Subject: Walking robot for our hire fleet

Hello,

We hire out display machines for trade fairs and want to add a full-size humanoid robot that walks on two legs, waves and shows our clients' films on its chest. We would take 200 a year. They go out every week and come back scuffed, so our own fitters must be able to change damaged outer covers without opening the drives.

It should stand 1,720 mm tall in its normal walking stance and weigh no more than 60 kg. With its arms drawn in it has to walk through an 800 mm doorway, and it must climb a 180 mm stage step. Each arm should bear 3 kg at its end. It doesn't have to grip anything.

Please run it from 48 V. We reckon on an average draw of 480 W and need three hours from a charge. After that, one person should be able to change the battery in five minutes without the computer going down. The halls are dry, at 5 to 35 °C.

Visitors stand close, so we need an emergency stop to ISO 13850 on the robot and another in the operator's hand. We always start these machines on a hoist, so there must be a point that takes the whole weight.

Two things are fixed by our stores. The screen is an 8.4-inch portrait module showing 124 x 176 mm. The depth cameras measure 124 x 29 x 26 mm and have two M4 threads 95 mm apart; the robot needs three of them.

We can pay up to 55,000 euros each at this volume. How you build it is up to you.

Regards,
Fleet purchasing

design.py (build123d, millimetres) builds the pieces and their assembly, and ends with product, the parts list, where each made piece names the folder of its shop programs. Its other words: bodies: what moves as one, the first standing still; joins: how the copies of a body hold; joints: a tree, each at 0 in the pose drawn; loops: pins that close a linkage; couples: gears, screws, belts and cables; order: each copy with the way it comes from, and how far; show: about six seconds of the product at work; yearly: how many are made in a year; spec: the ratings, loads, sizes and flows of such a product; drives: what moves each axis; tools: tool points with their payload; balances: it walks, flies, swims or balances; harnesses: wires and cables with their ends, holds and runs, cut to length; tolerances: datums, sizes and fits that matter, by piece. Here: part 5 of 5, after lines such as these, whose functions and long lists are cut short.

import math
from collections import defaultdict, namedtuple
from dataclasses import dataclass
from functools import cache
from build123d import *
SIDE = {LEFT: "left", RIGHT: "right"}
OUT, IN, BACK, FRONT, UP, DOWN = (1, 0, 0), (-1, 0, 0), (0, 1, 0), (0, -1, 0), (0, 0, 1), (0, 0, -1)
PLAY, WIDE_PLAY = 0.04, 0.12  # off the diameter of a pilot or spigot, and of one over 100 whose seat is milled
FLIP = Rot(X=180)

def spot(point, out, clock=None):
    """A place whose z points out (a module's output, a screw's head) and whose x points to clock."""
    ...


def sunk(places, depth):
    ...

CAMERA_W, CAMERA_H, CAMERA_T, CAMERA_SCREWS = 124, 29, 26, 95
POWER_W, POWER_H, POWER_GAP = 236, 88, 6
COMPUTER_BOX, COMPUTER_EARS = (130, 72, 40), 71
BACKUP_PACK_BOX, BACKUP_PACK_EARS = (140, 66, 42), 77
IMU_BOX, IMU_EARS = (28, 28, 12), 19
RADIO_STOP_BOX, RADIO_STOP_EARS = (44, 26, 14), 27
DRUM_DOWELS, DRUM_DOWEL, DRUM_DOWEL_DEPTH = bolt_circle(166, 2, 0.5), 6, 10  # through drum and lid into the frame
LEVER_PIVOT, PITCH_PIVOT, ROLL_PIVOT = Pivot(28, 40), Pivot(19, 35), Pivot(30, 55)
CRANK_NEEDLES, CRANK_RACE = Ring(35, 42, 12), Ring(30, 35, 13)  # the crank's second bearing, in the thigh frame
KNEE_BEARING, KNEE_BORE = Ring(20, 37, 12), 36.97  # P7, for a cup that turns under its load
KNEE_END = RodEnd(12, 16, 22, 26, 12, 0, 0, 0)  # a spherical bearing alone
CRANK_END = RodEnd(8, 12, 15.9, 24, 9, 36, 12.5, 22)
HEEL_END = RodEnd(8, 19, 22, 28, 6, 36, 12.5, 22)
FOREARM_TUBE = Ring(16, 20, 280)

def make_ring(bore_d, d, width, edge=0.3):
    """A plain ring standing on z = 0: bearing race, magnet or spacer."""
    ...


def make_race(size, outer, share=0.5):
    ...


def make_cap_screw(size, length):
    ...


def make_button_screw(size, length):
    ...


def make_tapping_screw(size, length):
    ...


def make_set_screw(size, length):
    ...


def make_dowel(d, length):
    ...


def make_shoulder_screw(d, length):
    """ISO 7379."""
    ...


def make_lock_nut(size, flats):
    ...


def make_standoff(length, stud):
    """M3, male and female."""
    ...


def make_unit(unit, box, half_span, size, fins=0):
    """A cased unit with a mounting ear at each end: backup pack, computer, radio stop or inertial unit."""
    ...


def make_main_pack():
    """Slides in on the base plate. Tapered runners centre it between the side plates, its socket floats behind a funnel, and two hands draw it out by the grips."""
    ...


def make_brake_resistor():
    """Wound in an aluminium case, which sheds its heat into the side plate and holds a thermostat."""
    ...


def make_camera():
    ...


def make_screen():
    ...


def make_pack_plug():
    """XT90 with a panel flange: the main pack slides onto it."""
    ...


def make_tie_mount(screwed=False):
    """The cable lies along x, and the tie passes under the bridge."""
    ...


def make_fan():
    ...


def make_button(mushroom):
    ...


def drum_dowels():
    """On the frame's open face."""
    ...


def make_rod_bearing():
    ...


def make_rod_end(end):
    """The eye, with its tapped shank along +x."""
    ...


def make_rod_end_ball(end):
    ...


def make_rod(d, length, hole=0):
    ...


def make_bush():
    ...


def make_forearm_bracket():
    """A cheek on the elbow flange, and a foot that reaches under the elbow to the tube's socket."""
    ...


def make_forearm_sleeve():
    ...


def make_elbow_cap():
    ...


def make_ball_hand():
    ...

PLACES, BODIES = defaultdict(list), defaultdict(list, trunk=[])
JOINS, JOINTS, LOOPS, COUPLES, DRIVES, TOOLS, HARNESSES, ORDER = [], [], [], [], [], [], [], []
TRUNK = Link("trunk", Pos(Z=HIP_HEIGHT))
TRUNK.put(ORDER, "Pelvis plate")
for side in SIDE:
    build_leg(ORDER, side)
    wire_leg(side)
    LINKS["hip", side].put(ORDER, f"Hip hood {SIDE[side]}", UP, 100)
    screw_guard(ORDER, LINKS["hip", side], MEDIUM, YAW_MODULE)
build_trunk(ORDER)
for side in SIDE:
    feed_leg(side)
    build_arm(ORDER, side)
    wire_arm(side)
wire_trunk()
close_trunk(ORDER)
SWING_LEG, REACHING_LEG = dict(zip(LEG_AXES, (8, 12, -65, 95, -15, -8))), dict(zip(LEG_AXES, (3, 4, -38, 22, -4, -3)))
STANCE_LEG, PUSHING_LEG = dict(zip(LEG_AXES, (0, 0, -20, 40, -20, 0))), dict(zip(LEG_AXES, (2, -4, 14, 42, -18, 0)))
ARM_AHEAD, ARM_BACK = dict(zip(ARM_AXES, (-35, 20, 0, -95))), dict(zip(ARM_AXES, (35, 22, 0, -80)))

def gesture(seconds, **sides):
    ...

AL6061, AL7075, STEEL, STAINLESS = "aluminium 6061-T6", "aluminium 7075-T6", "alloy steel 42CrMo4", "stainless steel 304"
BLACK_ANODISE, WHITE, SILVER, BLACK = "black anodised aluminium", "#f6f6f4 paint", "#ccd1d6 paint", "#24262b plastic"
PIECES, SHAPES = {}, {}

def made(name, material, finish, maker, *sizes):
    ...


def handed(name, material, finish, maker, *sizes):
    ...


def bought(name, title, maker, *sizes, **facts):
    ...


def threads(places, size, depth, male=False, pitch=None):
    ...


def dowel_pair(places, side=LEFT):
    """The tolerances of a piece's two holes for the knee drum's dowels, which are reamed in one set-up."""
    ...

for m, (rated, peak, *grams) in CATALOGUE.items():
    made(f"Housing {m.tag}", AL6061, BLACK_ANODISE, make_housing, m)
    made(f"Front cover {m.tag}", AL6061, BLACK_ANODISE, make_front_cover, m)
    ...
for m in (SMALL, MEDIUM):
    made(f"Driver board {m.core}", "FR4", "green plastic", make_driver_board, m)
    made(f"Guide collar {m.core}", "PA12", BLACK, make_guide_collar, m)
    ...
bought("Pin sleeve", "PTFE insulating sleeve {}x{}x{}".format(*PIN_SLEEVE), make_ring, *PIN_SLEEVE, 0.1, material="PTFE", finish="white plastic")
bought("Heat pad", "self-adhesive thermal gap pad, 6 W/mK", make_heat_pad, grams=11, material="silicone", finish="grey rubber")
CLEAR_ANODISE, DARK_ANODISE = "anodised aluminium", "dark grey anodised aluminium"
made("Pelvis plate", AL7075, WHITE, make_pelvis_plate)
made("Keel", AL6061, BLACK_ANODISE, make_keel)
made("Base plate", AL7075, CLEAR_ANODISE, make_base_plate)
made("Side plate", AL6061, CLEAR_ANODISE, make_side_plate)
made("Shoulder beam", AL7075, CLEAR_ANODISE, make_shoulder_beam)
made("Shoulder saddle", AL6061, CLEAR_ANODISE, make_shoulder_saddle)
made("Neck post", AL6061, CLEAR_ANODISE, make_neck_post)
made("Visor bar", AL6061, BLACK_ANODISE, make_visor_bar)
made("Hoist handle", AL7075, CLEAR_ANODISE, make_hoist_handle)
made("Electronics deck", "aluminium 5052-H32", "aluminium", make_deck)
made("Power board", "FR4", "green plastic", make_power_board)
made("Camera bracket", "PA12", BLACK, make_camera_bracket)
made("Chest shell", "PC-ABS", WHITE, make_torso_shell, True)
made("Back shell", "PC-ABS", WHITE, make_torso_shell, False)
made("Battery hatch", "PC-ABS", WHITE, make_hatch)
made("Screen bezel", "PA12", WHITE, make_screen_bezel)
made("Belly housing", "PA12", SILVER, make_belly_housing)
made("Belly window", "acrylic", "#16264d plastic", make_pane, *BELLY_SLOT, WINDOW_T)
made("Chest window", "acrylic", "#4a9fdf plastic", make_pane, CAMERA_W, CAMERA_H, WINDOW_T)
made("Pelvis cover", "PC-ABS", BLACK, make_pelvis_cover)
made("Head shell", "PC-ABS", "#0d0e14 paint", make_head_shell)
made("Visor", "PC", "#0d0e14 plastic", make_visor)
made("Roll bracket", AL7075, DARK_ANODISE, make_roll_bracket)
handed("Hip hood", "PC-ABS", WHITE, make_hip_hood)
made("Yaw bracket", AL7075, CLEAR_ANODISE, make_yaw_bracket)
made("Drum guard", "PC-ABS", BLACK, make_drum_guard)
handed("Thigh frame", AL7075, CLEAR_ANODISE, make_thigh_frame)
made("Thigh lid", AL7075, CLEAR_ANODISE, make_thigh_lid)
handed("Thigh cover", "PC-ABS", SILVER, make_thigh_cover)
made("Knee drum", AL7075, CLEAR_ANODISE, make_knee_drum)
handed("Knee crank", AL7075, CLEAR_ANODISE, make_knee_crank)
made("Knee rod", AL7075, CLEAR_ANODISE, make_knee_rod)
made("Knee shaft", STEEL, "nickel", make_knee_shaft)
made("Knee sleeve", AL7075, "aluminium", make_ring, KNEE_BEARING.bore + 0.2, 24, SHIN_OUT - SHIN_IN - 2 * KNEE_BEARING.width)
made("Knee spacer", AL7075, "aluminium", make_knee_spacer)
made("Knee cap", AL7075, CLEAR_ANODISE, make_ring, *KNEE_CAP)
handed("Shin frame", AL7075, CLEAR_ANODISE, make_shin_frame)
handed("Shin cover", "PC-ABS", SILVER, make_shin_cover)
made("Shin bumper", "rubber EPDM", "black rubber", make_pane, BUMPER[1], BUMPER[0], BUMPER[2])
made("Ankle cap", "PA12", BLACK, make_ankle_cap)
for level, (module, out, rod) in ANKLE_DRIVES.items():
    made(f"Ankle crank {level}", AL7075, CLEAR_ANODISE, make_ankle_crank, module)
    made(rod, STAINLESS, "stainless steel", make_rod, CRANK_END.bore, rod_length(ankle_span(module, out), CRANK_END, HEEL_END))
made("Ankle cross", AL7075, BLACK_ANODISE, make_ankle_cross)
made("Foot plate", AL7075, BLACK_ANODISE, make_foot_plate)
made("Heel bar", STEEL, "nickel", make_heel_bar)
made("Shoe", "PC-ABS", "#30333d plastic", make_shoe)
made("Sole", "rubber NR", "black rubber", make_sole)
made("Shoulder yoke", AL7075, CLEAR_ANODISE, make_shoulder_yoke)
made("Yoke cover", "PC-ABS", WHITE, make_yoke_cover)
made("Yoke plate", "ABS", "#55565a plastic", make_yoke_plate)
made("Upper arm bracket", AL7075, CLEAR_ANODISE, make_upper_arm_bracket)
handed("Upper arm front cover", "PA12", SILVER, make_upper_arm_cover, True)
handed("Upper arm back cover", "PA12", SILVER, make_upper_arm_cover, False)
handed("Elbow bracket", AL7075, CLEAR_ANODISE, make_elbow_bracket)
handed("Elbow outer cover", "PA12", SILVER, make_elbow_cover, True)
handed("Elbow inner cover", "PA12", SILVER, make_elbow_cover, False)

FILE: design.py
handed("Forearm bracket", AL7075, CLEAR_ANODISE, make_forearm_bracket)
handed("Forearm sleeve", "PA12", SILVER, make_forearm_sleeve)
handed("Elbow cap", "PA12", SILVER, make_elbow_cap)
made("Forearm tube", AL6061, "aluminium", make_rod, FOREARM_TUBE.d, FOREARM_TUBE.width, FOREARM_TUBE.bore)
made("Ball hand", "rubber EPDM", "black rubber", make_ball_hand)

for ring in ("inner", "outer"):
    bought(f"Knee bearing {ring}", "tapered roller bearing 32904 20x37x12", make_race, KNEE_BEARING, ring == "outer", 0.4,
           grams=28, material="hardened steel", finish="steel")
for ring, *shape in (("inner", make_rod_end_ball, KNEE_END), ("outer", make_rod_bearing)):
    bought(f"Knee rod bearing {ring}", "spherical plain bearing ISO 12240-1 series K, 12 mm, steel on steel", *shape, material="hardened steel", finish="steel")
bought("Crank needle bearing", "drawn-cup needle bearing HK3512 35x42x12", make_ring, CRANK_NEEDLES.bore + PLAY, *CRANK_NEEDLES[1:], grams=27, material="hardened steel", finish="steel")
bought("Crank race", "hardened inner ring IR 30x35x13", make_ring, *CRANK_RACE, material="hardened steel", finish="steel")
for name, end, title, grams in (
    ("Crank rod end", CRANK_END, "rod end ISO 12240-4 series K, 8 mm, female M8", 46),
    ("Heel rod end", HEEL_END, "high-misalignment rod end 8 mm, female M8", 34),
):
    shank = threads([spot((end.reach, 0, 0), OUT)], end.bore, end.reach - end.rod_at + 3)
    bought(f"{name} eye", title, make_rod_end, end, grams=grams, material="hardened steel", finish="zinc steel", threads=shank)
    bought(f"{name} ball", title, make_rod_end_ball, end, material="hardened steel", finish="steel")
for d, length, size, thread in ((10, PITCH_PIVOT.length, 8, 13), (10, ROLL_PIVOT.length, 8, 13), (12, LEVER_PIVOT.length, 10, 16)):
    bought(f"Shoulder screw {d}x{length}", f"shoulder screw ISO 7379 {d}x{length} 12.9", make_shoulder_screw, d, length,
           material="hardened steel", finish="blackened steel", threads=threads([Pos(Z=-length)], size, thread, male=True))
bought("Knee crank pin", "hardened dowel pin ISO 8734 12x36", make_dowel, KNEE_END.bore, 36, material="hardened steel", finish="steel")
bought("Ankle bush", "flanged PTFE-lined bush 10x12x9", make_bush, material="bronze", finish="bronze")
bought("Lock nut M8", "ISO4035 M8", make_lock_nut, 8, 13)
for length, stud in ((POWER_GAP, 4), (16, 6), (35, 6)):
    ends = threads([Location()], 3, stud, male=True) + threads([Pos(Z=length)], 3, min(8, length - 1))
    bought(f"Standoff M3x{length}", f"hexagon spacer M3x{length}, male-female", make_standoff, length, stud, material="steel", finish="nickel", threads=ends)
bought("Main pack", "lithium-ion battery pack 48 V 40 Ah with protection, thermistor, 30 A fuse and floating anti-spark socket", make_main_pack, grams=9600, material="ABS", finish=BLACK)
bought("Backup pack", "high-rate lithium-ion battery pack 48 V 3 Ah with protection, thermistor and 30 A fuse", make_unit, "Backup pack", BACKUP_PACK_BOX, BACKUP_PACK_EARS, 4,
       grams=740, material="ABS", finish=BLACK)
bought("Motion computer", "embedded computer 24 V 45 W with four CAN ports, four analogue inputs, six digital lines and Wi-Fi", make_unit, "Motion computer",
       COMPUTER_BOX, COMPUTER_EARS, 3, 7, grams=450, material="aluminium", finish=DARK_ANODISE)
bought("Radio stop", "radio emergency stop receiver 12 V 1 W, two safety contacts that also open out of range, with its hand transmitter", make_unit, "Radio stop",
       RADIO_STOP_BOX, RADIO_STOP_EARS, 3, grams=30, material="ABS", finish=BLACK)
bought("Inertial unit", "inertial measurement unit 5 V 0.5 W", make_unit, "Inertial unit", IMU_BOX, IMU_EARS, 3, grams=20, material="aluminium", finish="orange paint")
bought("Depth camera", "stereo depth camera 124x29x26, USB-C 5 V 3 W", make_camera, grams=105, material="aluminium", finish="aluminium",
       threads=threads([Pos(side * CAMERA_SCREWS / 2, 0) * FLIP for side in SIDE], 4, 8))
bought("Screen", "8.4 inch display module with cover glass, USB 5 V 4 W", make_screen, grams=230, material="glass", finish="#2c3c9c plastic")
bought("Pack plug", "panel plug XT90E-M", make_pack_plug, grams=12, material="PA6", finish="#e0b020 plastic")
bought("Tie mount", "adhesive cable tie mount 12.5x12.5", make_tie_mount, grams=0.3, material="PA6", finish=BLACK)
bought("Tie anchor", "screw-on cable tie anchor M3", make_tie_mount, True, grams=0.3, material="PA6", finish=BLACK)
bought("Brake resistor", "aluminium-housed braking resistor 2.2 ohm 100 W, with 85 C thermostat and leads", make_brake_resistor,
       grams=120, material="aluminium", finish="gold anodised aluminium")
bought("Fan", "fan 60x15 12 V 2 W", make_fan, grams=40, material="PBT", finish=BLACK)
bought("Stop button", "latching emergency stop button 16 mm, two normally closed contacts, 30 V 2 A", make_button, True, grams=25, material="PA6", finish="#c0281e plastic",
       threads=threads([Location()], 16, 14, male=True, pitch=1))
bought("Power button", "latching push button 16 mm, normally closed, 30 V 2 A", make_button, False, grams=15, material="PA6", finish=BLACK,
       threads=threads([Location()], 16, 14, male=True, pitch=1))
bought("Button nut", "panel nut M16x1", make_lock_nut, 16, 20, grams=3, material="PA6", finish=BLACK, threads=threads([Pos(Z=8)], 16, 8, pitch=1))


STANDARDS = {
    "Cap screw": ("ISO4762", make_cap_screw), "Button screw": ("ISO7380", make_button_screw),
    "Tapping screw": ("TAPPING", make_tapping_screw), "Dowel": ("ISO2338", make_dowel), "Set screw": ("ISO4026", make_set_screw),
}
for name in PLACES:
    kind, _, size = name.rpartition(" ")
    if kind in STANDARDS:
        bought(name, f"{STANDARDS[kind][0]} {size}", STANDARDS[kind][1], *map(float, size.lstrip("M").split("x")))


def copies(name):
    return [place * SHAPES[name]() for place in PLACES[name]]


if __name__ == "__main__":
    assembly = Compound(children=[
        *copies("Housing S"),  # Housing S
        *copies("Front cover S"),  # Front cover S
        *copies("Output flange S"),  # Output flange S
        *copies("Rotor shaft S"),  # Rotor shaft S
        *copies("End shield S"),  # End shield S
        *copies("Driver cap S"),  # Driver cap S
        *copies("Encoder tube S"),  # Encoder tube S
        *copies("Cable guide S"),  # Cable guide S
        *copies("Grommet S"),  # Grommet S
        *copies("Stator S"),  # Stator S
        *copies("Rotor magnets S"),  # Rotor magnets S
        *copies("Ring gear S"),  # Ring gear S
        *copies("Planet carrier S"),  # Planet carrier S
        *copies("Sun gear S"),  # Sun gear S
        *copies("Roller bearing S inner"),  # Roller bearing S inner
        *copies("Bearing 6803 inner"),  # Bearing 6803 inner
        *copies("Roller bearing S outer"),  # Roller bearing S outer
        *copies("Bearing 6803 outer"),  # Bearing 6803 outer
        *copies("Lip seal S"),  # Lip seal S
        *copies("Housing M"),  # Housing M
        *copies("Front cover M"),  # Front cover M
        *copies("Output flange M"),  # Output flange M
        *copies("Rotor shaft M"),  # Rotor shaft M
        *copies("End shield M"),  # End shield M
        *copies("Driver cap M"),  # Driver cap M
        *copies("Encoder tube M"),  # Encoder tube M
        *copies("Cable guide M"),  # Cable guide M
        *copies("Grommet M"),  # Grommet M
        *copies("Stator M"),  # Stator M
        *copies("Rotor magnets M"),  # Rotor magnets M
        *copies("Ring gear M"),  # Ring gear M
        *copies("Planet carrier M"),  # Planet carrier M
        *copies("Sun gear M"),  # Sun gear M
        *copies("Roller bearing M inner"),  # Roller bearing M inner
        *copies("Bearing 6805 inner"),  # Bearing 6805 inner
        *copies("Roller bearing M outer"),  # Roller bearing M outer
        *copies("Bearing 6805 outer"),  # Bearing 6805 outer
        *copies("Lip seal M"),  # Lip seal M
        *copies("Housing L"),  # Housing L
        *copies("Front cover L"),  # Front cover L
        *copies("Output flange L"),  # Output flange L
        *copies("Rotor shaft L"),  # Rotor shaft L
        *copies("End shield L"),  # End shield L
        *copies("Driver cap L"),  # Driver cap L
        *copies("Encoder tube L"),  # Encoder tube L
        *copies("Cable guide L"),  # Cable guide L
        *copies("Grommet L"),  # Grommet L
        *copies("Stator L"),  # Stator L
        *copies("Rotor magnets L"),  # Rotor magnets L
        *copies("Ring gear L"),  # Ring gear L
        *copies("Planet carrier L"),  # Planet carrier L
        *copies("Sun gear L"),  # Sun gear L
        *copies("Roller bearing L inner"),  # Roller bearing L inner
        *copies("Roller bearing L outer"),  # Roller bearing L outer
        *copies("Lip seal L"),  # Lip seal L
        *copies("Driver board S"),  # Driver board S
        *copies("Guide collar S"),  # Guide collar S
        *copies("Rotor encoder ring S"),  # Rotor encoder ring S
        *copies("Output encoder ring S"),  # Output encoder ring S
        *copies("Tube bush S"),  # Tube bush S
        *copies("Driver board ML"),  # Driver board ML
        *copies("Guide collar ML"),  # Guide collar ML
        *copies("Rotor encoder ring ML"),  # Rotor encoder ring ML
        *copies("Output encoder ring ML"),  # Output encoder ring ML
        *copies("Tube bush ML"),  # Tube bush ML
        *copies("Wave washer S"),  # Wave washer S
        *copies("Wave washer ML"),  # Wave washer ML
        *copies("Pin sleeve"),  # Pin sleeve
        *copies("Heat pad"),  # Heat pad
        *copies("Pelvis plate"),  # Pelvis plate
        *copies("Keel"),  # Keel
        *copies("Base plate"),  # Base plate
        *copies("Side plate"),  # Side plate
        *copies("Shoulder beam"),  # Shoulder beam
        *copies("Shoulder saddle"),  # Shoulder saddle
        *copies("Neck post"),  # Neck post
        *copies("Visor bar"),  # Visor bar
        *copies("Hoist handle"),  # Hoist handle
        *copies("Electronics deck"),  # Electronics deck
        *copies("Power board"),  # Power board
        *copies("Camera bracket"),  # Camera bracket
        *copies("Chest shell"),  # Chest shell
        *copies("Back shell"),  # Back shell
        *copies("Battery hatch"),  # Battery hatch
        *copies("Screen bezel"),  # Screen bezel
        *copies("Belly housing"),  # Belly housing
        *copies("Belly window"),  # Belly window
        *copies("Chest window"),  # Chest window
        *copies("Pelvis cover"),  # Pelvis cover
        *copies("Head shell"),  # Head shell
        *copies("Visor"),  # Visor
        *copies("Roll bracket"),  # Roll bracket
        *copies("Hip hood left"),  # Hip hood left
        *copies("Hip hood right"),  # Hip hood right
        *copies("Yaw bracket"),  # Yaw bracket
        *copies("Drum guard"),  # Drum guard
        *copies("Thigh frame left"),  # Thigh frame left
        *copies("Thigh frame right"),  # Thigh frame right
        *copies("Thigh lid"),  # Thigh lid
        *copies("Thigh cover left"),  # Thigh cover left
        *copies("Thigh cover right"),  # Thigh cover right
        *copies("Knee drum"),  # Knee drum
        *copies("Knee crank left"),  # Knee crank left
        *copies("Knee crank right"),  # Knee crank right
        *copies("Knee rod"),  # Knee rod
        *copies("Knee shaft"),  # Knee shaft
        *copies("Knee sleeve"),  # Knee sleeve
        *copies("Knee spacer"),  # Knee spacer
        *copies("Knee cap"),  # Knee cap
        *copies("Shin frame left"),  # Shin frame left
        *copies("Shin frame right"),  # Shin frame right
        *copies("Shin cover left"),  # Shin cover left
        *copies("Shin cover right"),  # Shin cover right
        *copies("Shin bumper"),  # Shin bumper
        *copies("Ankle cap"),  # Ankle cap
        *copies("Ankle crank upper"),  # Ankle crank upper
        *copies("Ankle rod long"),  # Ankle rod long
        *copies("Ankle crank lower"),  # Ankle crank lower
        *copies("Ankle rod short"),  # Ankle rod short
        *copies("Ankle cross"),  # Ankle cross
        *copies("Foot plate"),  # Foot plate
        *copies("Heel bar"),  # Heel bar
        *copies("Shoe"),  # Shoe
        *copies("Sole"),  # Sole
        *copies("Shoulder yoke"),  # Shoulder yoke
        *copies("Yoke cover"),  # Yoke cover
        *copies("Yoke plate"),  # Yoke plate
        *copies("Upper arm bracket"),  # Upper arm bracket
        *copies("Upper arm front cover left"),  # Upper arm front cover left
        *copies("Upper arm front cover right"),  # Upper arm front cover right
        *copies("Upper arm back cover left"),  # Upper arm back cover left
        *copies("Upper arm back cover right"),  # Upper arm back cover right
        *copies("Elbow bracket left"),  # Elbow bracket left
        *copies("Elbow bracket right"),  # Elbow bracket right
        *copies("Elbow outer cover left"),  # Elbow outer cover left
        *copies("Elbow outer cover right"),  # Elbow outer cover right
        *copies("Elbow inner cover left"),  # Elbow inner cover left
        *copies("Elbow inner cover right"),  # Elbow inner cover right
        *copies("Forearm bracket left"),  # Forearm bracket left
        *copies("Forearm bracket right"),  # Forearm bracket right
        *copies("Forearm sleeve left"),  # Forearm sleeve left
        *copies("Forearm sleeve right"),  # Forearm sleeve right
        *copies("Elbow cap left"),  # Elbow cap left
        *copies("Elbow cap right"),  # Elbow cap right
        *copies("Forearm tube"),  # Forearm tube
        *copies("Ball hand"),  # Ball hand
        *copies("Knee bearing inner"),  # Knee bearing inner
        *copies("Knee bearing outer"),  # Knee bearing outer
        *copies("Knee rod bearing inner"),  # Knee rod bearing inner
        *copies("Knee rod bearing outer"),  # Knee rod bearing outer
        *copies("Crank needle bearing"),  # Crank needle bearing
        *copies("Crank race"),  # Crank race
        *copies("Crank rod end eye"),  # Crank rod end eye
        *copies("Crank rod end ball"),  # Crank rod end ball
        *copies("Heel rod end eye"),  # Heel rod end eye
        *copies("Heel rod end ball"),  # Heel rod end ball
        *copies("Shoulder screw 10x35"),  # Shoulder screw 10x35
        *copies("Shoulder screw 10x55"),  # Shoulder screw 10x55
        *copies("Shoulder screw 12x40"),  # Shoulder screw 12x40
        *copies("Knee crank pin"),  # Knee crank pin
        *copies("Ankle bush"),  # Ankle bush
        *copies("Lock nut M8"),  # Lock nut M8
        *copies("Standoff M3x6"),  # Standoff M3x6
        *copies("Standoff M3x16"),  # Standoff M3x16
        *copies("Standoff M3x35"),  # Standoff M3x35
        *copies("Main pack"),  # Main pack
        *copies("Backup pack"),  # Backup pack
        *copies("Motion computer"),  # Motion computer
        *copies("Radio stop"),  # Radio stop
        *copies("Inertial unit"),  # Inertial unit
        *copies("Depth camera"),  # Depth camera
        *copies("Screen"),  # Screen
        *copies("Pack plug"),  # Pack plug
        *copies("Tie mount"),  # Tie mount
        *copies("Tie anchor"),  # Tie anchor
        *copies("Brake resistor"),  # Brake resistor
        *copies("Fan"),  # Fan
        *copies("Stop button"),  # Stop button
        *copies("Power button"),  # Power button
        *copies("Button nut"),  # Button nut
        *copies("Cap screw M5x16"),  # Cap screw M5x16
        *copies("Dowel 2x6"),  # Dowel 2x6
        *copies("Cap screw M3x6"),  # Cap screw M3x6
        *copies("Cap screw M2x6"),  # Cap screw M2x6
        *copies("Set screw M3x3"),  # Set screw M3x3
        *copies("Cap screw M3x10"),  # Cap screw M3x10
        *copies("Cap screw M5x25"),  # Cap screw M5x25
        *copies("Cap screw M5x30"),  # Cap screw M5x30
        *copies("Cap screw M6x25"),  # Cap screw M6x25
        *copies("Cap screw M6x20"),  # Cap screw M6x20
        *copies("Cap screw M6x16"),  # Cap screw M6x16
        *copies("Dowel 6x14"),  # Dowel 6x14
        *copies("Button screw M3x10"),  # Button screw M3x10
        *copies("Cap screw M3x25"),  # Cap screw M3x25
        *copies("Cap screw M6x30"),  # Cap screw M6x30
        *copies("Dowel 6x26"),  # Dowel 6x26
        *copies("Cap screw M5x40"),  # Cap screw M5x40
        *copies("Tapping screw 2.9x13"),  # Tapping screw 2.9x13
        *copies("Cap screw M3x16"),  # Cap screw M3x16
        *copies("Cap screw M3x14"),  # Cap screw M3x14
        *copies("Dowel 3x8"),  # Dowel 3x8
        *copies("Cap screw M2.5x6"),  # Cap screw M2.5x6
        *copies("Cap screw M2.5x10"),  # Cap screw M2.5x10
        *copies("Cap screw M4x20"),  # Cap screw M4x20
        *copies("Cap screw M4x12"),  # Cap screw M4x12
        *copies("Button screw M8x20"),  # Button screw M8x20
        *copies("Button screw M8x30"),  # Button screw M8x30
        *copies("Button screw M8x16"),  # Button screw M8x16
        *copies("Cap screw M4x16"),  # Cap screw M4x16
        *copies("Cap screw M4x10"),  # Cap screw M4x10
        *copies("Button screw M3x6"),  # Button screw M3x6
        *copies("Cap screw M5x20"),  # Cap screw M5x20
        *copies("Button screw M3x8"),  # Button screw M3x8
        *copies("Cap screw M2.5x25"),  # Cap screw M2.5x25
        *copies("Tapping screw 2.9x6.5"),  # Tapping screw 2.9x6.5
    ])

product = {
    "name": "Full-size bipedal humanoid robot, 20 axes",
    "yearly": 200,
    "pieces": PIECES,
    "bodies": BODIES,
    # Pressed inner rings, ankle bushes, seals and pins are drawn line to line, and grip by their catalogue's oversize
    # Every screw in metal is set with threadlocker, for which no join is listed
    "joins": JOINS,
    "tolerances": {
        **{f"Thigh frame {hand}": dowel_pair(sunk(drum_dowels(), DRUM_DOWEL / 2), side) for side, hand in SIDE.items()},
        "Thigh lid": dowel_pair(sunk(drum_dowels(), -DRUM_DOWEL / 2)),
        "Knee drum": dowel_pair(DRUM_DOWELS),
    },
    "joints": JOINTS,
    "loops": LOOPS,
    "couples": COUPLES,
    "drives": DRIVES,  # the knee's and ankles' motors work their joints 1:1 through cranks and rods, and are listed at those joints
    "tools": TOOLS,
    "balances": True,
    "harnesses": HARNESSES,  # a CAN pair is twisted by itself, inside braid and among loose wires too
    "order": ORDER,
    "show": [
        gesture(0.6, left={"shoulder yaw": 20, "elbow": -70}),
        gesture(0.6, left={"shoulder yaw": -75, "shoulder roll": 50, "elbow": -40}),
        gesture(1.1, left=SWING_LEG | ARM_BACK, right=STANCE_LEG | ARM_AHEAD),
        gesture(0.7, left=REACHING_LEG | ARM_BACK, right=PUSHING_LEG | ARM_AHEAD),
        gesture(1.0, left=STANCE_LEG | ARM_AHEAD, right=SWING_LEG | ARM_BACK),
        gesture(0.7, left=PUSHING_LEG | ARM_AHEAD, right=REACHING_LEG | ARM_BACK),
        gesture(1.3),
    ],
    "spec": {"grams": 60000, "size": [None, None, 1720], "volts": 48, "watts": 480, "run_hours": 3},
}
